We supply storage servers and need a plug-in card that adds two M.2 NVMe drives as a cache.
The customer fits the drives and changes them in service, with the power off.

1. Take one or two M.2 key M drives, 22 mm wide and 80 or 110 mm long, with parts on one or both sides, up to 1.5 mm high.
2. Work in any PCIe 3.0 x8 slot, with four lanes to each drive, even where the host can't split its lanes.
3. Draw all power from the slot, 25 W at most. A drive takes 6 W in steady work and up to 2.5 A at 3.3 V.
4. Keep the drives at or under 70 °C in steady work, with no fan on the card. The server blows air at 1.5 m/s and up to 40 °C from the end away from the bracket.
5. Stay within 210 mm of the bracket's outer face and 80 mm above the contact edge. By the PCIe standard, parts stand at most 14.47 mm in front of the 1.57 mm board and 2.67 mm behind it.
6. Fit our chassis: bracket 18.42 mm wide, tongue 10.2 mm, 71.5 mm from tongue tip to the flange's underside, one chassis screw in a 4.4 mm slot. The same card may sit in the next slot, 20.32 mm away.
7. Leave at least 35% of the bracket's full-width face open for air, with no vent over 5 mm across.
8. Let a technician change drives on the bench with one cross-head driver. Only each drive's own screw may come loose.
9. Weigh under 200 g without drives, since the slot and one screw carry it.
10. We need 30,000 a year, at a mid-range price.
11. The maker is an electronics assembler with a metal shop. Its smallest milling cutter is 1.5 mm, and webs between holes in sheet must be at least as wide as the sheet is thick.

The designer's answer:

**Finding room for two 110 mm drives**

The long drives set the layout. End to end they need 220 mm, and I have 210. Across the card they need 110 mm of height, and I have 80. Behind the board there is only 2.67 mm. So they lie side by side on the front at a pitch of 24 mm, which leaves 2 mm between them. Their contact edges lie 67 mm from the bracket end, and the board comes out at 180 x 71 mm.

I could wire four of the slot's lanes straight to each drive, but that works only where the host splits its lanes. A 16-lane PCIe switch chip takes eight lanes in and gives four to each drive. It is 21 mm square and sits between the bracket and the sockets.

Two drives can draw 5 A at 3.3 V, more than the slot's 3 A on that rail, so the board makes its own 3.3 V from 12 V, with converters that aren't drawn. At peak the load is 2 x 8.25 + 5 = 21.5 W, or about 24 W from the slot if the converters reach 90%. The board is six-layer FR4 with hard gold fingers, a 1.9 mm key and a 20 degree bevel. It also carries a small fan outlet.

**Two coolers at two heights**

One heat sink over everything would save parts. But the drives put its underside 5.2 mm over the board, and the switch is 2.2 mm high. The 3 mm of pad between them, at 3 W/mK over 20 x 20 mm, costs 2.5 K/W, or 12.5 K at 5 W. Opening it for a drive would also uncover the switch. So the switch gets its own 51 mm sink, with a pad squeezed from 0.5 to 0.4 mm that costs under 2 K. The drives share a 117 mm one.

Both sinks are extruded in 6063 aluminium, sawn, milled and black anodised. They are 58 mm wide, with a 1.5 mm base, a solid middle band and six 1 mm fins on each side. Copper would weigh over 250 g for the two, against under 80 g in aluminium. Flat extrusion dies want gaps less than three times as deep as they are wide. The switch sink's fins stand 6.2 mm over the base with a narrowest gap of 2.5 mm, a ratio of 2.5. I keep both tops level, 10.3 mm over the board. The drive sink's four cross grooves are 1.5 mm wide, the shop's smallest cutter.

The switch sink never needs to come off in service, so two bought nylon push pins hold it, each with a spring. They stand on one diagonal. Rubber feet under the other two corners clear the board by 0.1 mm and stop the sink if a finger tips it.

**Drives that differ in thickness**

Chips on top of a drive are typically 1.2 mm high but may reach 1.5. If screws clamped the sink at a fixed height, a 1 mm pad squeezed to 0.75 over the low chips would be squeezed to 0.45 over the high ones. I let springs hold the sink down instead. It normally rests on four posts, which set the 25% squeeze, and high chips can lift it.

Each spring has 0.55 mm wire, a 4.25 mm mean diameter and 2.75 active coils. Its rate is 79,000 x 0.55⁴ / (8 x 4.25³ x 2.75) = 4.3 N/mm. Compressed from 6.2 to 3.6 mm it gives 11 N, so four give 44 N. Over six chips of 16 x 16 mm that is 29 kPa; the pads must yield below that for the sink to reach its posts. I choose a very soft pad, Shore 00 15; whether it gives 25% at that pressure is to be tested.

The springs must not fly off when the technician opens the card. Each sink screw has a shoulder that seats in a cup in its post, and an E-clip under the sink. The 2.4 mm thread is free after six turns, and the clip meets the sink at 2.5 mm of travel. Screws, springs and clips then lift off with the sink, and so do the pads, by their own tack.

The posts are turned steel, tin plated and soldered to the board. They stand 0.75 mm clear of the drives' edges.

**Under and behind each drive**

The socket holds a drive 2.45 mm over the board. Left unsupported, the drive would bow under the pads, so soft silicone strips fill the gap. There are two layers of 1.35 mm. A double-sided drive takes only one, because its own parts fill the rest. The strips also lead heat into the board. They are cut on a steel-rule die.

A turned hexagonal standoff holds the drive's free end, and the user moves it between the 80 and 110 mm holes. Its collar enters the drive's end notch, so the drive can't back out of the socket. The screw from behind has thread lock and the drive's screw has none, so the drive's screw lets go first.

**Closing the slot and letting the air out**

The bracket is 0.8 mm DC01 steel, nickel plated, from a progressive die, which 30,000 a year justifies. Two ears reach behind the board and take M3 screws. Round 2.7 mm vents with 0.8 mm webs would give 60 holes in the same field, 344 mm² or 31% of the face, which is too little. Larger round ones could just pass, but rectangles leave less steel between them. I use 56 rectangular ones of 3 x 2.7 mm: 446 mm² of 60.1 x 18.42, or 40%. Steady work gives off (2 x 6 + 5) / 0.9 = 19 W. Carrying that off at a 15 K rise takes 1.1 l/s, or 2.5 m/s through the vents if none left over the card's open edges.

**Building it**

The board is reflowed with switch, sockets, header and posts. The bracket goes on next, because the switch sink overhangs its upper screw by 1 mm. Then come the switch sink with its pad and feet, the springs and the push pins. Standoffs, strips and drives follow, fitted by the user because the card is sold without drives. The drive sink, made up with its springs, screws, clips and pads, goes on last.

**Check against the brief**

- *Drives:* both lengths are met. With 1.5 mm parts underneath, the single strip is squeezed 30%, which is to be tested.
- *Lanes:* met by the switch; signal quality is to be tested.
- *Power:* about 24 W against 25 W with the fan outlet unused, to be tested.
- *Temperature:* I estimate 0.45 W/K from drives to air. That gives 12 / 0.45 = 27 K, plus 2 K in the pads. At a 15 K rise over the card, the air itself warms by 15 x 12 / 19 = 9.5 K along the drives, or about 5 K on average. That makes about 74 °C with air coming in at 40 °C: missed. Drives held at their 8.25 W peak would pass 70 °C. The drive fins must grow before release, then be tested; they have room for over 3 mm, which the model doesn't use yet.
- *Size:* met, at 181.9 mm from the bracket's face and 71.25 mm high, since the upper posts overhang the board by 0.25 mm. Screw heads stand 11.6 mm in front. The push pins reach a nominal 2.6 mm behind, only 0.07 mm inside the limit, so whether bought pins stay inside it is to be tested.
- *Chassis:* met, with the bracket 18.42 mm wide, its tongue 10.2 mm, 71.5 mm to the flange, a 4.4 mm slot and about 0.3 mm to the next bracket. At 71.5 mm the bracket won't fit a chassis made for the standard 79.2 mm.
- *Vents:* met, at 40% open and 3.7 mm across the corners.
- *Service:* met for a drive of the same length with parts on the same sides, if pads and strips don't come away with the old drive, which I have yet to try. Missed otherwise. A change between single-sided and double-sided drives means peeling off a loose strip or putting one back. For a change of length the standoff and its screw come off, and the standoff has to be held with a nut driver. I see no cheap cure: a second standoff left at 80 mm would push its collar into a 110 mm drive, and one strip can't fill both a 2.45 and a 0.95 mm gap. So before release I ask the buyer whether these two changes may take a nut driver and loose parts; a no means a new way to hold the drives, at both lengths and over both gaps, with only their own screws coming loose. The model doesn't have one.
- *Mass:* met as drawn, at 150 to 170 g by estimate. Drive fins 3 mm taller would add about 20 g, so that card must be weighed.
- *Price:* not costed; it needs quotes for 30,000 a year before release.
- *Shop limits:* met, with 1.5 mm grooves and 0.8 mm webs in 0.8 mm sheet. Inner corners of 0.5 mm radius on the board would need a 1 mm cutter, so none is under 0.8 mm, which the 1.5 mm cutter can mill.

One weak spot remains. On a loose card, I estimate that about 10 N on the flange's far corner starts to bend the bracket where its rail ends. In the server the chassis screw holds that flange, but it is out when the card is pulled from its slot. So I must work out the pull on the flange before release, and stiffen the bracket there if it can reach 10 N.

design.py (build123d, millimetres) builds the pieces and their assembly, and ends with product, the parts list, where each made piece names the folder of its shop programs. Its other words: bodies: what moves as one, the first standing still; joins: how the copies of a body hold; joints: a tree, each at 0 in the pose drawn; after: joints that move first; holds_by: the pair that keeps a setting, or hand, or load; stops: copies that meet at the end of a range; springs: their two ends; order: each copy with the way it comes from, and how far; show: about six seconds of the product at work; stands: false if it is held, hung or bolted down; mounted: what a wall, door or bench holds; comes_out: pulls right out; part_of: the larger machine; yearly: how many are made in a year; spec: the ratings, loads, sizes and flows of such a product; turn: leaves its place by turning; tools: tool points with their payload.

FILE: design.py
"""Dual M.2 NVMe adapter card, PCIe 3.0 x8.
Card axes: x from the board's bracket end, y up from the fingers' edge, z from the board's back toward the heat sinks."""
from math import radians, tan

from build123d import *

ON_BASE = (Align.CENTER, Align.CENTER, Align.MIN)
UNDER_BASE = (Align.CENTER, Align.CENTER, Align.MAX)

# Board; thickness, lower edge, tabs, tongue, key and bevel to PCIe CEM, x8
BOARD_L, BOARD_H, BOARD_T, BOARD_R = 180, 71, 1.57, 0.8  # inner corners for the smallest end mill, 1.5
EDGE_Y, TAB_Y, EAR_TAB_L, BLOCK_X0, BLOCK_X1, THROAT_R = 12.75, 4.5, 15, 33.35, 41.35, 1.5
TONGUE_X0, TONGUE_X1, KEY_X, KEY_W, KEY_H = 45, 96.3, 57.15, 1.9, 8.4
BEVEL, BEVEL_L = 20, 1.3
EAR_HOLES, EAR_HOLE_D = [(7.5, 8.7), (8, 63)], 3.2

SHEET_T, BEND_R = 0.8, 0.6
BRACKET_W, BRACKET_L, BRACKET_X, BRACKET_Y = 18.42, 71.5, KEY_X - 59.05, 63.6
TIP_W, TIP_L = 10.2, 7.3
FLANGE_L, FLANGE_SHIFT, FLANGE_CHAMFER, SLOT_W, SLOT_X, FLANGE_HOLE_D, FLANGE_HOLE = 11.84, 3, 1.5, 4.4, 5.08, 2.2, (-9.5, 5.5)
LIP_W, LIP_Y0, LIP_Y1, RELIEF_W, RELIEF_L = 3, 10, 57, 1, 1.8
RAIL_X, RAIL_Y0, EAR_R, COLLAR_H = 3, 5.5, 3.6, 1  # rail and ears behind the board
VENT_W, VENT_L, VENT_WEB, VENT_ROWS, VENT_COLUMNS, VENT_Y = 2.7, 3, 0.8, 4, 14, 31  # over 40% of the face above the tongue
JOG_Y0, JOG_Y1, RAIL_Y1 = 60, 62, 61  # the rail ends before the next bracket's jog reaches it, at the slot pitch of 20.32
BEND_OUT = BEND_R + SHEET_T
BRACKET_Z0, BRACKET_Z1 = -SHEET_T, BRACKET_W - SHEET_T
BRACKET_MID, TIP_Y = (BRACKET_Z0 + BRACKET_Z1) / 2, BRACKET_Y - BRACKET_L

# Drives and sockets to PCIe M.2: key M, size 22110 or 2280, socket height 4.2
MID_Y, DRIVE_PITCH, DRIVE_X = 42, 24, 67
DRIVE_W, DRIVE_T, DRIVE_LENGTHS, DRIVE_NOTCH_D, DRIVE_TILT = 22, 0.8, (80, 110), 3.5, 25
DRIVE_TAB_W, DRIVE_TAB_L, M_KEY_Y, M_KEY_W, M_KEY_L = 19.85, 4, 6.125, 1.2, 3.5
CHIP_SIZE, CHIP_T, CHIP_XS = 16, 1.2, (23, 52.5, 82)
SOCKET_H, SOCKET_BACK, SOCKET_FRONT, SOCKET_LIP, CONTACT_T, CONTACT_ROW = 4.2, 3.5, 4, 1.3, 0.15, 18.8
PEG_X, PEGS = 1.75, [(-10, 1.1), (10, 1.6)]
STANDOFF_AF, STANDOFF_H, STANDOFF_COLLAR_D, STANDOFF_COLLAR_H = 5, 2.45, 3, 0.6
DRIVE_YS = [MID_Y - DRIVE_PITCH / 2, MID_Y + DRIVE_PITCH / 2]
DRIVE_L, DRIVE_Z = DRIVE_LENGTHS[1], BOARD_T + STANDOFF_H

# Switch, pads and spacers
SWITCH_AT, SWITCH_SIZE, SWITCH_H = (36, MID_Y), 21, 2.2
SWITCH_PAD_SIZE, SWITCH_PAD_T, SWITCH_PAD_SQUEEZE = 20, 0.5, 0.1
STRIP_X, STRIP_L, STRIP_W, PAD_R = 10, 94, 18, 1  # a drive lies between strips of soft gap filler, which suit both lengths
DRIVE_PAD_T, DRIVE_PAD_SQUEEZE = 1, 0.25
SPACER_T, SPACER_LAYERS = 1.35, 2  # a double-sided drive takes one layer: its underside parts (1.35 or 1.5) stand for the other
SPACER_HOLE_X, SPACER_HOLE_D = DRIVE_LENGTHS[0] - STRIP_X, 8  # room for the standoff of a 2280 drive and its nut driver
FOOT_D, FOOT_TIP_D, FOOT_H, FEET = 8, 6.7, 2.5, [(-21, 24.5), (21, -24.5)]  # stops under the switch sink's unpinned corners

# Heat sinks
SINK_W, BASE_T, FIN_TOP = 58, 1.5, BOARD_T + 10.3
BAND_W, BAND_CHAMFER, FIN_T, FIN_FIRST, FIN_PITCH, FIN_COUNT, TIP_R, ROOT_R = 9, 0.6, 1, 8.2, 4.2, 5, 0.45, 0.4
SWITCH_SINK_L, SINK_GAP, SINK_HOLE_D, POCKET_R, POCKET_CORNER_R = 51, 1.5, 3, 4, 3.5
DRIVE_SINK_X = SWITCH_AT[0] + SWITCH_SINK_L / 2 + SINK_GAP
DRIVE_SINK_L = BOARD_L - DRIVE_SINK_X
NOSE_L, NOSE_W, NOSE_R = 4, 33.6, 3.5
GROOVE_W, GROOVE_XS = 1.5, (42.7, 69.4, 83.6, 96.1)  # 1.5 for the smallest end mill
SINK_SCREWS = [(x, y) for x in (33.7, 79.4) for y in (-26.5, 26.5)]
PINS = [(-18.7, -18.7), (18.7, 18.7)]
SWITCH_SINK_Z = BOARD_T + SWITCH_H + SWITCH_PAD_T - SWITCH_PAD_SQUEEZE
DRIVE_SINK_Z = DRIVE_Z + DRIVE_T + CHIP_T + DRIVE_PAD_T - DRIVE_PAD_SQUEEZE
FIN_YS = [FIN_FIRST + i * FIN_PITCH for i in range(FIN_COUNT)] + [(SINK_W - FIN_T) / 2]

# Sprung fasteners
M2, M2_PITCH, M3, M3_PITCH = 2, 0.4, 3, 0.5
SPRING_D, SPRING_WIRE, SPRING_COILS, SPRING_FREE, SPRING_FITTED = 4.8, 0.55, 2.75, 6.2, 3.6
SINK_HEAD_D, SINK_HEAD_H = 5.2, 1.3
SHOULDER_D, SINK_THREAD_L, SPRING_SEAT_D, SPRING_SEAT_L = 2.5, 2.4, 3.5, 1
CLIP_D, CLIP_T, CLIP_MOUTH, CLIP_GROOVE_D, CLIP_GROOVE_W, CLIP_LAND = 4, 0.4, 1.3, 1.5, 0.45, 0.6  # E-clip DIN 6799 1.5
SCREW_TRAVEL = 2.5  # a sink screw leaves its thread before its clip meets the sink
POST_D, CUP_D, PILOT_D, PILOT_L, PILOT_HOLE_D, EDGE_BREAK = 5.5, 4.3, 3.05, 1.3, 3.2, 0.2
PIN_HEAD_D, PIN_HEAD_H = 4.8, 1
SHANK_D, PIN_HOLE_D, BARB_D, BARB_W, BARB_L, PIN_SLIT_W, PIN_SLIT_L = 2.8, 3, 3.7, 2.1, 2.6, 1, 7.5
SINK_HEAD_Z, PIN_HEAD_Z = DRIVE_SINK_Z + BASE_T + SPRING_FITTED, SWITCH_SINK_Z + BASE_T + SPRING_FITTED
# The springs seat the drive sink on the posts' rims and yield to taller drives; the clips travel in the posts' cups
POST_H, CUP_DEPTH = DRIVE_SINK_Z - BOARD_T, SCREW_TRAVEL + CLIP_GROOVE_W + CLIP_LAND
SHOULDER_L = SPRING_FITTED + BASE_T + CUP_DEPTH
EAR_SCREW = dict(d=M3, length=4, head_d=7, head_h=1.4)
M2_SCREW = dict(d=M2, length=2, head_d=4.5, head_h=0.8)
HEADER_AT, HEADER_W, HEADER_L, HEADER_H, HEADER_PITCH = (7, 35.6), 6, 6, 3.7, 1.5  # a fan outlet

POST_HOLES = [(DRIVE_SINK_X + x, MID_Y + y) for x, y in SINK_SCREWS]
PIN_HOLES = [(SWITCH_AT[0] + x, SWITCH_AT[1] + y) for x, y in PINS]
STANDOFF_HOLES = [(DRIVE_X + length, y) for length in DRIVE_LENGTHS for y in DRIVE_YS]
STRIPS = [(DRIVE_X + STRIP_X + STRIP_L / 2, y) for y in DRIVE_YS]
DRIVE_ENDS = [(DRIVE_X + DRIVE_L, y) for y in DRIVE_YS]  # for 2280 drives the standoffs move to the other two holes


def rounded(corners):
    """Adds to the open sketch a polygon of (x, y) or (x, y, radius) corners."""
    face = Face(Wire.make_polygon([c[:2] for c in corners]))
    for x, y, r in (c for c in corners if len(c) == 3):
        face = face.fillet_2d(r, [face.vertices().sort_by_distance((x, y))[0]])
    add(face)


def board_outline():
    r, key0, key1 = BOARD_R, KEY_X - KEY_W / 2, KEY_X + KEY_W / 2
    with BuildSketch() as outline:
        rounded([(0, TAB_Y, r), (EAR_TAB_L, TAB_Y, r), (EAR_TAB_L, EDGE_Y, r), (BLOCK_X0, EDGE_Y, r), (BLOCK_X0, TAB_Y, r),
                 (BLOCK_X1, TAB_Y, r), (BLOCK_X1, EDGE_Y, THROAT_R), (TONGUE_X0, EDGE_Y, THROAT_R), (TONGUE_X0, 0), (TONGUE_X1, 0),
                 (TONGUE_X1, EDGE_Y, r), (BOARD_L, EDGE_Y, r), (BOARD_L, BOARD_H, r), (0, BOARD_H, r)])
        with Locations((KEY_X, 0)):
            SlotOverall(2 * KEY_H, KEY_W, rotation=90, mode=Mode.SUBTRACT)
    return outline.sketch


def make_board():
    with BuildPart() as board:
        extrude(board_outline(), BOARD_T)
        with BuildSketch(Plane.YZ):
            rise = BEVEL_L * tan(radians(BEVEL))
            Polygon((0, 0), (BEVEL_L, 0), (0, rise), align=None)
            Polygon((0, BOARD_T), (0, BOARD_T - rise), (BEVEL_L, BOARD_T), align=None)
        extrude(amount=BOARD_L, mode=Mode.SUBTRACT)
        for holes, d in (EAR_HOLES, EAR_HOLE_D), (POST_HOLES + STANDOFF_HOLES, PILOT_HOLE_D), (PIN_HOLES, PIN_HOLE_D):
            with Locations(*holes):
                Hole(d / 2)
        for peg_y, d in PEGS:
            with Locations(*[(DRIVE_X + PEG_X, y + peg_y) for y in DRIVE_YS]):
                Hole(d / 2)
    return board.part


def plate_sides():
    """The rear and the front edge of the bracket's plate, as (y, z) corners from the tip up to the flange's bend."""
    taper, root, top = (BRACKET_W - TIP_W) / 2, TIP_Y + TIP_L, BRACKET_Y - BEND_R
    r, notch = SHEET_T / 2, RELIEF_W / 2 - 0.15

    def side(z, out, y):
        inner = z - out * RELIEF_L
        return [(TIP_Y, z - out * taper, 1), (root, z - out * taper, 1), (root + taper, z, 1), (y - RELIEF_W, z, r),
                (y - RELIEF_W, inner, notch), (y, inner, notch), (y, z - out * BEND_OUT)]

    z0, z1 = BRACKET_Z0, BRACKET_Z1
    rear = side(z0, -1, RAIL_Y0) + [(RAIL_Y1, z0 + BEND_OUT), (RAIL_Y1, z0 + FLANGE_SHIFT, 1.5), (top, z0 + FLANGE_SHIFT)]
    front = side(z1, 1, LIP_Y0) + [(LIP_Y1, z1 - BEND_OUT), (LIP_Y1, z1 - RELIEF_L, notch), (LIP_Y1 + RELIEF_W, z1 - RELIEF_L, notch),
                                   (LIP_Y1 + RELIEF_W, z1, r), (JOG_Y0, z1, 1), (JOG_Y1, z1 + FLANGE_SHIFT, 1), (top, z1 + FLANGE_SHIFT)]
    return rear, front


def rail_corners():
    """The rail with its two ears, (x, y) from the lower end of its bend to the upper."""
    (x0, y0), (x1, y1), root, r = *EAR_HOLES, BRACKET_X + BEND_OUT, EAR_R
    return [(root, RAIL_Y0), (root + 1, RAIL_Y0, 0.8), (x0 - r, y0 - r, 1), (x0 + r, y0 - r, 2), (x0 + r, y0 + r, 2), (RAIL_X, y0 + 2 * r, 2),
            (RAIL_X, y1 - 3 * r, 2), (x1 + r, y1 - r, 2), (x1 + r, y1 + r, 2), (x1 - r, y1 + r, 1), (root + 1, RAIL_Y1, 0.8), (root, RAIL_Y1)]


def lip_corners():
    """The front lip, (x, y) from the lower end of its bend to the upper."""
    root, tip = BRACKET_X + BEND_OUT, BRACKET_X + LIP_W
    return [(root, LIP_Y0), (tip, LIP_Y0, 0.5), (tip, LIP_Y1, 0.5), (root, LIP_Y1)]


def flange_corners():
    """The flange with the open slot for the chassis screw, (x, z) from the rear end of its bend to the front."""
    root, tip, slot = BRACKET_X - BEND_R, BRACKET_X + SHEET_T - FLANGE_L, BRACKET_X - SLOT_X
    z0, z1, r = BRACKET_Z0 + FLANGE_SHIFT, BRACKET_Z1 + FLANGE_SHIFT, SLOT_W / 2
    return [(root, z0), (tip, z0, 1), (tip, z1 - FLANGE_CHAMFER, 1), (tip + FLANGE_CHAMFER, z1, 1), (slot - r, z1, 0.5),
            (slot - r, BRACKET_Z1 - r, r - 0.1), (slot + r, BRACKET_Z1 - r, r - 0.1), (slot + r, z1, 0.5), (root, z1)]


VENTS = [(VENT_Y + (i - (VENT_COLUMNS - 1) / 2) * (VENT_L + VENT_WEB), BRACKET_MID + (j - (VENT_ROWS - 1) / 2) * (VENT_W + VENT_WEB))
         for i in range(VENT_COLUMNS) for j in range(VENT_ROWS)]


def make_bracket():
    def bend(centre, along, first, length):
        with BuildSketch(Plane(centre, x_dir=first, z_dir=along)) as quarter:
            Circle(BEND_OUT)
            Circle(BEND_R, mode=Mode.SUBTRACT)
            Rectangle(BEND_OUT, BEND_OUT, align=Align.MIN, mode=Mode.INTERSECT)
        extrude(quarter.sketch, length)

    rear, front = plate_sides()
    with BuildPart() as bracket:
        with BuildSketch(Plane.YZ.offset(BRACKET_X)):
            rounded(rear + front[::-1])
            with Locations(*VENTS):
                RectangleRounded(VENT_L, VENT_W, SHEET_T / 2, mode=Mode.SUBTRACT)
        extrude(amount=SHEET_T, dir=(1, 0, 0))
        bend((BRACKET_X + BEND_OUT, RAIL_Y0, BRACKET_Z0 + BEND_OUT), (0, 1, 0), (0, 0, -1), RAIL_Y1 - RAIL_Y0)
        bend((BRACKET_X + BEND_OUT, LIP_Y0, BRACKET_Z1 - BEND_OUT), (0, 1, 0), (-1, 0, 0), LIP_Y1 - LIP_Y0)
        bend((BRACKET_X - BEND_R, BRACKET_Y - BEND_R, BRACKET_Z0 + FLANGE_SHIFT), (0, 0, 1), (1, 0, 0), BRACKET_W)
        for corners, z in (rail_corners(), BRACKET_Z0), (lip_corners(), BRACKET_Z1 - SHEET_T):
            with BuildSketch(Plane.XY.offset(z)):
                rounded(corners)
            extrude(amount=SHEET_T, dir=(0, 0, 1))
        with BuildSketch(Plane.XZ.offset(-BRACKET_Y)):
            rounded(flange_corners())
            with Locations(FLANGE_HOLE):
                Circle(FLANGE_HOLE_D / 2, mode=Mode.SUBTRACT)
        extrude(amount=SHEET_T, dir=(0, 1, 0))
        with Locations(*[(x, y, 0) for x, y in EAR_HOLES]):  # drawn collars, tapped M3
            Cylinder((M3 + SHEET_T) / 2, SHEET_T + COLLAR_H, align=UNDER_BASE)
            Hole(M3 / 2, SHEET_T + COLLAR_H)
    return bracket.part


def sink_section(height):
    """The extruded section, across the card and up from the sink's underside."""
    with BuildSketch() as section:
        Rectangle(SINK_W, BASE_T, align=(Align.CENTER, Align.MIN))
        Rectangle(BAND_W, height, align=(Align.CENTER, Align.MIN))
        with Locations(*[(side * y, 0) for y in FIN_YS for side in (-1, 1)]):
            Rectangle(FIN_T, height, align=(Align.CENTER, Align.MIN))
        feet, roots, tips = section.vertices().group_by(Axis.Y)
        fillet(tips.filter_by(lambda v: abs(v.X) > BAND_W / 2 + FIN_T), TIP_R)
        chamfer(tips.filter_by_position(Axis.X, -FIN_FIRST + FIN_T, FIN_FIRST - FIN_T), BAND_CHAMFER)
        fillet(roots, ROOT_R)
    return section.sketch


def make_switch_sink():
    height = FIN_TOP - SWITCH_SINK_Z
    with BuildPart() as sink:
        extrude(Plane.YZ * sink_section(height), SWITCH_SINK_L / 2, both=True)
        with BuildSketch(Plane.XY.offset(BASE_T)):  # two fins give way to each pin, out to the near end
            for x, y in PINS:
                with Locations((x / abs(x) * SWITCH_SINK_L / 2, y)):
                    RectangleRounded(SWITCH_SINK_L - 2 * (abs(x) - POCKET_R), 2 * POCKET_R, POCKET_CORNER_R)
        extrude(amount=height, mode=Mode.SUBTRACT)
        with Locations(*PINS):
            Hole(SINK_HOLE_D / 2)
    return sink.part


def make_drive_sink():
    height = FIN_TOP - DRIVE_SINK_Z
    with BuildPart() as sink:
        extrude(Plane.YZ * sink_section(height), DRIVE_SINK_L, dir=(1, 0, 0))
        with BuildSketch():
            x, y = DRIVE_SINK_L - NOSE_L, NOSE_W / 2
            rounded([(x, SINK_W / 2), (x, y, NOSE_R), (DRIVE_SINK_L, y - NOSE_L), (DRIVE_SINK_L, SINK_W / 2)])
            mirror(about=Plane.XZ)
        extrude(amount=height, dir=(0, 0, 1), mode=Mode.SUBTRACT)
        with BuildSketch(Plane.XY.offset(BASE_T)):
            with Locations(*[(x, 0) for x in GROOVE_XS]):
                Rectangle(GROOVE_W, SINK_W)
            with Locations(*[(x, y + y / abs(y) * POCKET_R) for x, y in SINK_SCREWS]):
                SlotCenterToCenter(2 * POCKET_R, 2 * POCKET_R, rotation=90)
        extrude(amount=height, mode=Mode.SUBTRACT)
        with Locations(*SINK_SCREWS):
            Hole(SINK_HOLE_D / 2)
    return sink.part


def make_post():
    with BuildPart() as post:
        Cylinder(POST_D / 2, POST_H, align=ON_BASE)
        Cylinder(PILOT_D / 2, PILOT_L, align=UNDER_BASE)
        chamfer(post.edges().sort_by(Axis.Z)[0], EDGE_BREAK)
        with Locations((0, 0, POST_H)):
            CounterSinkHole(CUP_D / 2, CUP_D / 2 + EDGE_BREAK, CUP_DEPTH, counter_sink_angle=90)
        Hole(M2 / 2)
    return post.part


def make_standoff():
    with BuildPart() as standoff:
        with BuildSketch():
            RegularPolygon(STANDOFF_AF / 2, 6, major_radius=False)
        extrude(amount=STANDOFF_H)
        Cylinder(STANDOFF_COLLAR_D / 2, STANDOFF_H + STANDOFF_COLLAR_H, align=ON_BASE)
        Cylinder(PILOT_D / 2, PILOT_L, align=UNDER_BASE)
        rims = standoff.edges().filter_by(GeomType.CIRCLE).group_by(Axis.Z)
        chamfer(rims[0] + rims[-1], EDGE_BREAK)
        Hole(M2 / 2)
    return standoff.part


def pad(length, width, thickness):
    with BuildPart() as cut:
        with BuildSketch():
            RectangleRounded(length, width, PAD_R)
        extrude(amount=thickness)
    return cut.part


def make_switch_pad():
    return pad(SWITCH_PAD_SIZE, SWITCH_PAD_SIZE, SWITCH_PAD_T)


def make_drive_pad():
    return pad(STRIP_L, STRIP_W, DRIVE_PAD_T)


def make_spacer():
    with BuildPart() as spacer:
        add(pad(STRIP_L, STRIP_W, SPACER_T))
        with Locations((SPACER_HOLE_X - STRIP_L / 2, 0)):
            Hole(SPACER_HOLE_D / 2)
    return spacer.part


def make_foot():
    with BuildPart() as foot:
        Cone(FOOT_TIP_D / 2, FOOT_D / 2, FOOT_H, align=UNDER_BASE)
    return foot.part


def make_clip():
    with BuildPart() as clip:
        with BuildSketch():
            Circle(CLIP_D / 2)
            Circle(CLIP_GROOVE_D / 2, mode=Mode.SUBTRACT)
            Rectangle(CLIP_D, CLIP_MOUTH, align=(Align.MIN, Align.CENTER), mode=Mode.SUBTRACT)
        extrude(amount=CLIP_T)
    return clip.part


def make_spring():
    with BuildPart() as spring:
        Cylinder(SPRING_D / 2, SPRING_FITTED, align=ON_BASE)
        Hole(SPRING_D / 2 - SPRING_WIRE)
    return spring.part


def make_screw(d, length, head_d, head_h, shoulder=0):
    """A wafer head screw with a cross recess; a shoulder has a seat that centres the spring, and a groove for the clip."""
    with BuildPart() as screw:
        Cylinder(head_d / 2, head_h, align=ON_BASE)
        fillet(screw.edges().sort_by(Axis.Z)[-1], head_h / 2)
        Cylinder(d / 2, shoulder + length, align=UNDER_BASE)
        chamfer(screw.edges().sort_by(Axis.Z)[0], d / 10)
        if shoulder:
            Cylinder(SHOULDER_D / 2, shoulder, align=UNDER_BASE)
            with Locations((0, 0, CLIP_LAND - shoulder)):
                Cylinder(SHOULDER_D / 2, CLIP_GROOVE_W, align=ON_BASE, mode=Mode.SUBTRACT)
                Cylinder(CLIP_GROOVE_D / 2, CLIP_GROOVE_W, align=ON_BASE)
            Cylinder(SPRING_SEAT_D / 2, SPRING_SEAT_L, align=UNDER_BASE)
        for plane in Plane.XZ, Plane.YZ:
            with BuildSketch(plane):
                Polygon((-head_d / 4, head_h), (-d / 5, 0), (d / 5, 0), (head_d / 4, head_h), align=None)
            extrude(amount=d / 8, both=True, mode=Mode.SUBTRACT)
    return screw.part


def make_push_pin():
    with BuildPart() as pin:
        Cylinder(PIN_HEAD_D / 2, PIN_HEAD_H, align=ON_BASE)
        fillet(pin.edges().sort_by(Axis.Z)[-1], PIN_HEAD_H / 3)
        Cylinder(SPRING_SEAT_D / 2, SPRING_SEAT_L, align=UNDER_BASE)
        Cylinder(SHANK_D / 2, PIN_HEAD_Z, align=UNDER_BASE)
        with Locations((0, 0, -PIN_HEAD_Z - BARB_L)):
            Cone(SHANK_D / 3, BARB_D / 2, BARB_L, align=ON_BASE)
            Box(PIN_SLIT_W, BARB_D, PIN_SLIT_L, align=ON_BASE, mode=Mode.SUBTRACT)
            with GridLocations(0, BARB_W + BARB_D, 1, 2):  # flats let the closed barb pass its hole
                Box(BARB_D, BARB_D, BARB_L, align=ON_BASE, mode=Mode.SUBTRACT)
    return pin.part

def make_switch():
    with BuildPart() as switch:
        Box(SWITCH_SIZE, SWITCH_SIZE, SWITCH_H, align=ON_BASE)
        chamfer(switch.edges().filter_by(Axis.Z).sort_by_distance((-SWITCH_SIZE, SWITCH_SIZE))[0], 1)
    return switch.part

def make_socket():
    """The housing. Origin: on the board, under the middle of the drive's edge."""
    floor, roof = STANDOFF_H - CONTACT_T, STANDOFF_H + DRIVE_T + CONTACT_T
    lead_in = (SOCKET_LIP + CONTACT_T) * tan(radians(DRIVE_TILT))
    with BuildPart() as socket:
        with BuildSketch(Plane.XZ):
            Polygon((-SOCKET_BACK, 0), (SOCKET_FRONT, 0), (SOCKET_FRONT, floor), (-CONTACT_T, floor), (-CONTACT_T, roof),
                    (SOCKET_LIP, roof + lead_in), (SOCKET_LIP, SOCKET_H), (-SOCKET_BACK, SOCKET_H), align=None)
        extrude(amount=DRIVE_W / 2, both=True)
        with Locations(*[(-SOCKET_BACK, side * (DRIVE_W - 1) / 2) for side in (-1, 1)]):  # side walls
            Box(SOCKET_BACK + 3, 1, SOCKET_H, align=(Align.MIN, Align.CENTER, Align.MIN))
        with Locations((M_KEY_L / 2, M_KEY_Y)):  # key M
            Box(M_KEY_L - M_KEY_W, M_KEY_W - 0.1, SOCKET_H, align=ON_BASE)
        for y, d in PEGS:
            with Locations((PEG_X, y)):
                Cylinder(d / 2 - 0.05, 0.8, align=UNDER_BASE)
    return socket.part


def make_contacts():
    with BuildPart() as contacts:
        for z, length in (-CONTACT_T, M_KEY_L), (DRIVE_T, SOCKET_LIP):
            with BuildSketch(Plane.XY.offset(z)):
                Rectangle(length, CONTACT_ROW, align=(Align.MIN, Align.CENTER))
                with Locations((0, M_KEY_Y)):
                    Rectangle(2 * M_KEY_L, 2, mode=Mode.SUBTRACT)
            extrude(amount=CONTACT_T)
        with Locations((-CONTACT_T / 2, 0, DRIVE_T / 2)):
            Box(CONTACT_T, CONTACT_ROW, DRIVE_T + 2 * CONTACT_T)
    return contacts.part


def make_drive():
    """Origin: the middle of the contact edge, on the underside."""
    with BuildPart() as drive:
        with BuildSketch():
            Rectangle(DRIVE_TAB_L, DRIVE_TAB_W, align=(Align.MIN, Align.CENTER))
            with Locations((DRIVE_TAB_L, 0)):
                Rectangle(DRIVE_L - DRIVE_TAB_L, DRIVE_W, align=(Align.MIN, Align.CENTER))
            with Locations((0, M_KEY_Y)):
                SlotOverall(2 * M_KEY_L, M_KEY_W, mode=Mode.SUBTRACT)
            with Locations((DRIVE_L, 0)):
                Circle(DRIVE_NOTCH_D / 2, mode=Mode.SUBTRACT)
        extrude(amount=DRIVE_T)
        with Locations(*[(x, 0, DRIVE_T) for x in CHIP_XS]):
            Box(CHIP_SIZE, CHIP_SIZE, CHIP_T, align=ON_BASE)
    return drive.part


def make_header():
    wall = 0.6
    with BuildPart() as header:
        Box(HEADER_W, HEADER_L, HEADER_H, align=ON_BASE)
        with Locations((0, 2 * wall, wall)):
            Box(HEADER_W - 2 * wall, HEADER_L, HEADER_H - 2 * wall, align=ON_BASE, mode=Mode.SUBTRACT)
        with Locations((0, -1, HEADER_H / 2)), GridLocations(HEADER_PITCH, 0, 2, 1):
            Box(0.5, HEADER_L - 2, 0.5)
        with Locations((0, -HEADER_L / 2 - 0.6)), GridLocations(HEADER_PITCH, 0, 2, 1):
            Box(0.5, 1.2, 0.4, align=ON_BASE)
    return header.part


CARD = Pos(0, 0, -TIP_Y) * Rot(90, 0, 0)


def at(x, y, z):
    return CARD * Pos(x, y, z)


def point(x, y, z):
    return list(at(x, y, z).position)


if __name__ == "__main__":
    post, standoff, spring, push_pin, clip, foot = make_post(), make_standoff(), make_spring(), make_push_pin(), make_clip(), make_foot()
    socket, contacts, drive, spacer, drive_pad = make_socket(), make_contacts(), make_drive(), make_spacer(), make_drive_pad()
    ear_screw, m2_screw = make_screw(**EAR_SCREW), make_screw(**M2_SCREW)
    sink_screw = make_screw(M2, SINK_THREAD_L, SINK_HEAD_D, SINK_HEAD_H, SHOULDER_L)
    assembly = Compound(children=[
        CARD * make_board(),  # Board-1
        CARD * make_bracket(),  # Bracket-1
        *[at(x, y, BOARD_T) * ear_screw for x, y in EAR_HOLES],  # Bracket screw
        at(*HEADER_AT, BOARD_T) * make_header(),  # Header-1
        at(*SWITCH_AT, BOARD_T) * make_switch(),  # PCIe switch-1
        at(*SWITCH_AT, SWITCH_SINK_Z - SWITCH_PAD_T) * make_switch_pad(),  # Switch pad-1
        at(*SWITCH_AT, SWITCH_SINK_Z) * make_switch_sink(),  # Switch heat sink-1
        *[at(*SWITCH_AT, SWITCH_SINK_Z) * Pos(x, y) * foot for x, y in FEET],  # Sink foot
        *[at(x, y, PIN_HEAD_Z) * push_pin for x, y in PIN_HOLES],  # Push pin
        *[at(DRIVE_X, y, BOARD_T) * socket for y in DRIVE_YS],  # M.2 socket
        *[at(DRIVE_X, y, DRIVE_Z) * contacts for y in DRIVE_YS],  # Socket contacts
        *[at(x, y, BOARD_T) * standoff for x, y in DRIVE_ENDS],  # Standoff
        *[at(x, y, 0) * Rot(180, 0, 0) * m2_screw for x, y in DRIVE_ENDS],  # Standoff screw
        *[at(x, y, BOARD_T + layer * SPACER_T) * spacer for layer in range(SPACER_LAYERS) for x, y in STRIPS],  # Spacer
        *[at(DRIVE_X, y, DRIVE_Z) * drive for y in DRIVE_YS],  # Drive
        *[at(x, y, DRIVE_Z + DRIVE_T) * m2_screw for x, y in DRIVE_ENDS],  # Drive screw
        *[at(x, y, BOARD_T) * post for x, y in POST_HOLES],  # Post
        *[at(x, y, DRIVE_SINK_Z - DRIVE_PAD_T) * drive_pad for x, y in STRIPS],  # Drive pad
        at(DRIVE_SINK_X, MID_Y, DRIVE_SINK_Z) * make_drive_sink(),  # Drive heat sink-1
        *[at(x, y, SINK_HEAD_Z) * sink_screw for x, y in POST_HOLES],  # Sink screw
        *[at(x, y, DRIVE_SINK_Z - SCREW_TRAVEL - CLIP_T) * clip for x, y in POST_HOLES],  # Clip
        *[at(x, y, DRIVE_SINK_Z + BASE_T) * spring for x, y in POST_HOLES],  # Spring
        *[at(x, y, SWITCH_SINK_Z + BASE_T) * spring for x, y in PIN_HOLES],  # Spring
    ])

OUT, BACK, UP, DOWN, ALONG = [0, -1, 0], [0, 1, 0], [0, 0, 1], [0, 0, -1], [1, 0, 0]
FOUR, TWO = range(1, 5), range(1, 3)
SINK_OFF, DRIVE_OFF = 60, 10
SINK_SCREW_OUT = 360 * SCREW_TRAVEL / M2_PITCH
DRIVE_SCREW_OUT = 360 * 35 / M2_PITCH
DRIVE_HINGES = [point(DRIVE_X, y, DRIVE_Z + DRIVE_T) for y in DRIVE_YS]
ALLOY, BAR = "aluminium 6063-T6", "free-cutting steel 11SMnPb30"
SOCKET = "M.2 socket connector, key M, 67 contacts, height 4.2"

# Changing the drives, stage by stage
STAGES = [{f"sink screw {n}.{way}": to for n in FOUR for way, to in (("turn", SINK_SCREW_OUT), ("slide", SCREW_TRAVEL))},
          {"sink lift": SINK_OFF}, {f"drive screw {n}": DRIVE_SCREW_OUT for n in TWO},
          {f"drive tilt {n}": DRIVE_TILT for n in TWO}, {f"drive pull {n}": DRIVE_OFF for n in TWO}]


def copies(name, numbers):
    return [f"{name}-{n}" for n in numbers]


def put(names, way=OUT, travel=15):
    return {"put": names, "from": way, "travel": travel}


def thread(d, pitch, z0, z1, male=True):
    return {"male": male, "d": d, "pitch": pitch, "from": [0, 0, z0], "to": [0, 0, z1]}


def bought(name, material, finish, grams, **more):
    return {"bought": name, "material": material, "finish": finish, "grams": grams, **more}


def bought_screw(name, d, pitch, length, shoulder=0):
    return {"bought": name, "material": "steel", "finish": "nickel", "threads": [thread(d, pitch, -shoulder, -shoulder - length)]}


def drive_joints(n):
    """The screw comes out, the drive tilts up and is pulled."""
    hinge, freed = DRIVE_HINGES[n - 1], {"sink lift": SINK_OFF, f"drive screw {n}": DRIVE_SCREW_OUT}
    return [{"name": f"drive screw {n}", "type": "screw", "on": "card", "moves": f"drive screw {n}", "at": point(*DRIVE_ENDS[n - 1], DRIVE_Z),
             "axis": OUT, "pitch": M2_PITCH, "range": [0, DRIVE_SCREW_OUT], "comes_out": True, "after": {"sink lift": SINK_OFF}},
            {"name": f"drive tilt {n}", "type": "hinge", "on": "card", "moves": f"contacts {n}", "at": hinge, "axis": DOWN,
             "range": [0, DRIVE_TILT], "flexes": f"Socket contacts-{n}", "after": freed},
            {"name": f"drive pull {n}", "type": "slide", "on": f"contacts {n}", "moves": f"drive {n}", "at": hinge, "axis": ALONG,
             "range": [0, DRIVE_OFF], "comes_out": True, "after": {**freed, f"drive tilt {n}": DRIVE_TILT}}]


product = {
    "name": "Dual M.2 NVMe adapter card, PCIe 3.0 x8",
    "yearly": 30000,
    "pieces": {
        "Board": {"folder": "board", "material": "FR4", "finish": "black plastic"},  # black solder mask
        "Bracket": {"folder": "bracket", "material": "steel DC01", "finish": "nickel"},
        "Switch heat sink": {"folder": "switch_sink", "material": ALLOY, "finish": "black anodised"},
        "Drive heat sink": {"folder": "drive_sink", "material": ALLOY, "finish": "black anodised"},
        "Post": {"folder": "post", "material": BAR, "finish": "tin", "threads": [thread(M2, M2_PITCH, POST_H - CUP_DEPTH, -PILOT_L, False)]},
        "Standoff": {"folder": "standoff", "material": BAR, "finish": "nickel",
                     "threads": [thread(M2, M2_PITCH, STANDOFF_H + STANDOFF_COLLAR_H, -PILOT_L, False)]},
        "Spring": {"folder": "spring", "material": "spring steel", "finish": "nickel"},
        "Spacer": {"folder": "spacer", "material": "silicone", "finish": "grey rubber"},  # gap filler, 1.5 W/mK, Shore 00 15
        "PCIe switch": bought("PCIe 3.0 switch chip, 16 lanes, BGA 21 x 21, 5 W", "epoxy", "dark grey plastic", 3),
        "M.2 socket": bought(SOCKET, "LCP", "black plastic", 1),
        "Socket contacts": bought(SOCKET, "phosphor bronze", "gold", 0.1, flexible=True),
        "Header": bought("side-entry header, 2 pins at 1.5, 1 A", "PA9T", "#dcdad0 plastic", 0.2),
        "Drive": bought("M.2 22110 NVMe drive, key M, 6 W", "FR4", "dark green plastic", 12, prop=True),
        "Switch pad": bought("thermal pad 20 x 20 x 0.5, 3 W/mK", "silicone", "grey rubber", 0.5),
        "Drive pad": bought("thermal pad 94 x 18 x 1, 3 W/mK, Shore 00 15", "silicone", "grey rubber", 4),
        "Sink foot": {"bought": "FOOT 8x2.5"},
        "Clip": {"bought": "DIN6799 1.5"},
        "Push pin": bought("heat sink push pin for a 3 mm hole", "PA66", "#484848 plastic", 0.1, flexible=True),
        "Bracket screw": bought_screw("wafer head screw M3x4, cross recess, thread lock", M3, M3_PITCH, EAR_SCREW["length"]),
        # Only the standoff's own screw is locked, so that the drive's lets go first
        "Standoff screw": bought_screw("wafer head screw M2x2, cross recess, thread lock", M2, M2_PITCH, M2_SCREW["length"]),
        "Drive screw": bought_screw("wafer head screw M2x2, cross recess", M2, M2_PITCH, M2_SCREW["length"]),
        "Sink screw": bought_screw("heat sink shoulder screw M2 with clip groove, cross recess", M2, M2_PITCH, SINK_THREAD_L, SHOULDER_L),
    },
    "bodies": {
        "card": ["Board-1"],
        "drive sink": ["Drive heat sink-1", *copies("Drive pad", TWO), *copies("Spring", FOUR)],
        **{f"sink screw {n}": [f"Sink screw-{n}", f"Clip-{n}"] for n in FOUR},
        **{f"contacts {n}": [f"Socket contacts-{n}"] for n in TWO},
        **{f"drive {n}": [f"Drive-{n}"] for n in TWO},
        **{f"drive screw {n}": [f"Drive screw-{n}"] for n in TWO},
    },
    "joins": [
        *[[name, "Board-1", "solder"] for name in ["PCIe switch-1", "Header-1", *copies("M.2 socket", TWO), *copies("Post", FOUR)]],
        *[[name, "Board-1", "snap"] for name in copies("Push pin", TWO)],
        *[[f"Clip-{n}", f"Sink screw-{n}", "snap"] for n in FOUR],
        *[[name, "Switch heat sink-1", "glue"] for name in copies("Sink foot", TWO)],
        # Spacers and pads cling by their own tack
        *[[name, under, "glue"] for name, under in zip(copies("Spacer", FOUR), ["Board-1", "Board-1", *copies("Spacer", TWO)])],
        *[[name, "Drive heat sink-1", "glue"] for name in copies("Drive pad", TWO)],
        ["Switch pad-1", "Switch heat sink-1", "glue"],
    ],
    "joints": [
        {"name": "sink lift", "type": "slide", "on": "card", "moves": "drive sink", "at": point(DRIVE_SINK_X + DRIVE_SINK_L / 2, MID_Y, DRIVE_SINK_Z),
         "axis": OUT, "range": [0, SINK_OFF], "comes_out": True, "after": STAGES[0]},
        # A captive screw rides in a plain hole of the sink and leaves with it; its thread is in the post
        *[{"name": f"sink screw {n}", "type": "turn-slide", "on": "drive sink", "moves": f"sink screw {n}", "at": point(*hole, SINK_HEAD_Z),
           "axis": OUT, "range": {"turn": [0, SINK_SCREW_OUT], "slide": [0, SCREW_TRAVEL]}, "holds_by": [f"Sink screw-{n}", f"Post-{n}"]}
          for n, hole in zip(FOUR, POST_HOLES)],
        *drive_joints(1), *drive_joints(2),
    ],
    "springs": [{"copy": f"Spring-{n}", "from": ["drive sink", point(*hole, DRIVE_SINK_Z + BASE_T)], "to": [f"sink screw {n}", point(*hole, SINK_HEAD_Z)]}
                for n, hole in zip(FOUR, POST_HOLES)],
    "stops": [
        *[{"joint": f"sink screw {n}.slide", "at": 0, "between": [f"Sink screw-{n}", f"Post-{n}"]} for n in FOUR],
        *[{"joint": f"sink screw {n}.slide", "at": SCREW_TRAVEL, "between": [f"Clip-{n}", "Drive heat sink-1"]} for n in FOUR],
        {"joint": "sink lift", "at": 0, "between": ["Drive heat sink-1", "Post-1"]},
        *[{"joint": f"drive tilt {n}", "at": 0, "between": [f"Drive-{n}", f"Standoff-{n}"]} for n in TWO],
    ],
    "order": [
        {"put": ["Board-1"]},
        put(["PCIe switch-1", "Header-1", *copies("M.2 socket", TWO), *copies("Socket contacts", TWO), *copies("Post", FOUR)]),
        put(["Bracket-1"], [-1, 0, 0]), put(copies("Bracket screw", TWO)),
        {"group": "switch cooler", "steps": [{"put": ["Switch heat sink-1"]}, put(["Switch pad-1", *copies("Sink foot", TWO)], BACK)]},
        put(["@switch cooler"]), put(copies("Spring", (5, 6))), put(copies("Push pin", TWO)),
        # From here on the user's work: the card is sold without drives
        put(copies("Standoff", TWO)), put(copies("Standoff screw", TWO), BACK), put(copies("Spacer", TWO)), put(copies("Spacer", (3, 4))),
        *[{**put([name], list(Vector(ALONG).rotate(Axis.Z, -DRIVE_TILT)), 30), "turn": {"at": hinge, "axis": DOWN, "angle": DRIVE_TILT}}
          for name, hinge in zip(copies("Drive", TWO), DRIVE_HINGES)],
        put(copies("Drive screw", TWO)),
        {"group": "drive cooler", "steps": [{"put": ["Drive heat sink-1"]}, put(copies("Spring", FOUR)), put(copies("Sink screw", FOUR)),
                                            put(copies("Clip", FOUR), [-1, 0, 0], 5), put(copies("Drive pad", TWO), BACK)]},
        put(["@drive cooler"]),
    ],
    "show": [{"move": move, "seconds": 0.7} for move in STAGES + [dict.fromkeys(stage, 0) for stage in STAGES[::-1]]],
    "stands": False, "mounted": ["Bracket-1"], "part_of": "storage server",  # the slot carries the card as well
    "spec": {"mates": [["Board-1", "PCIe card"], ["Drive-1", "M.2 card"]],
             "swap": {"pull": UP, "grip": "Bracket-1", "tools": True},
             "air": {"in": ALONG, "watts": 19, "rise": 15, "m_s": 1.5},  # the host's air, which leaves over the open edges too
             "volts": 12, "watts": 25},
}
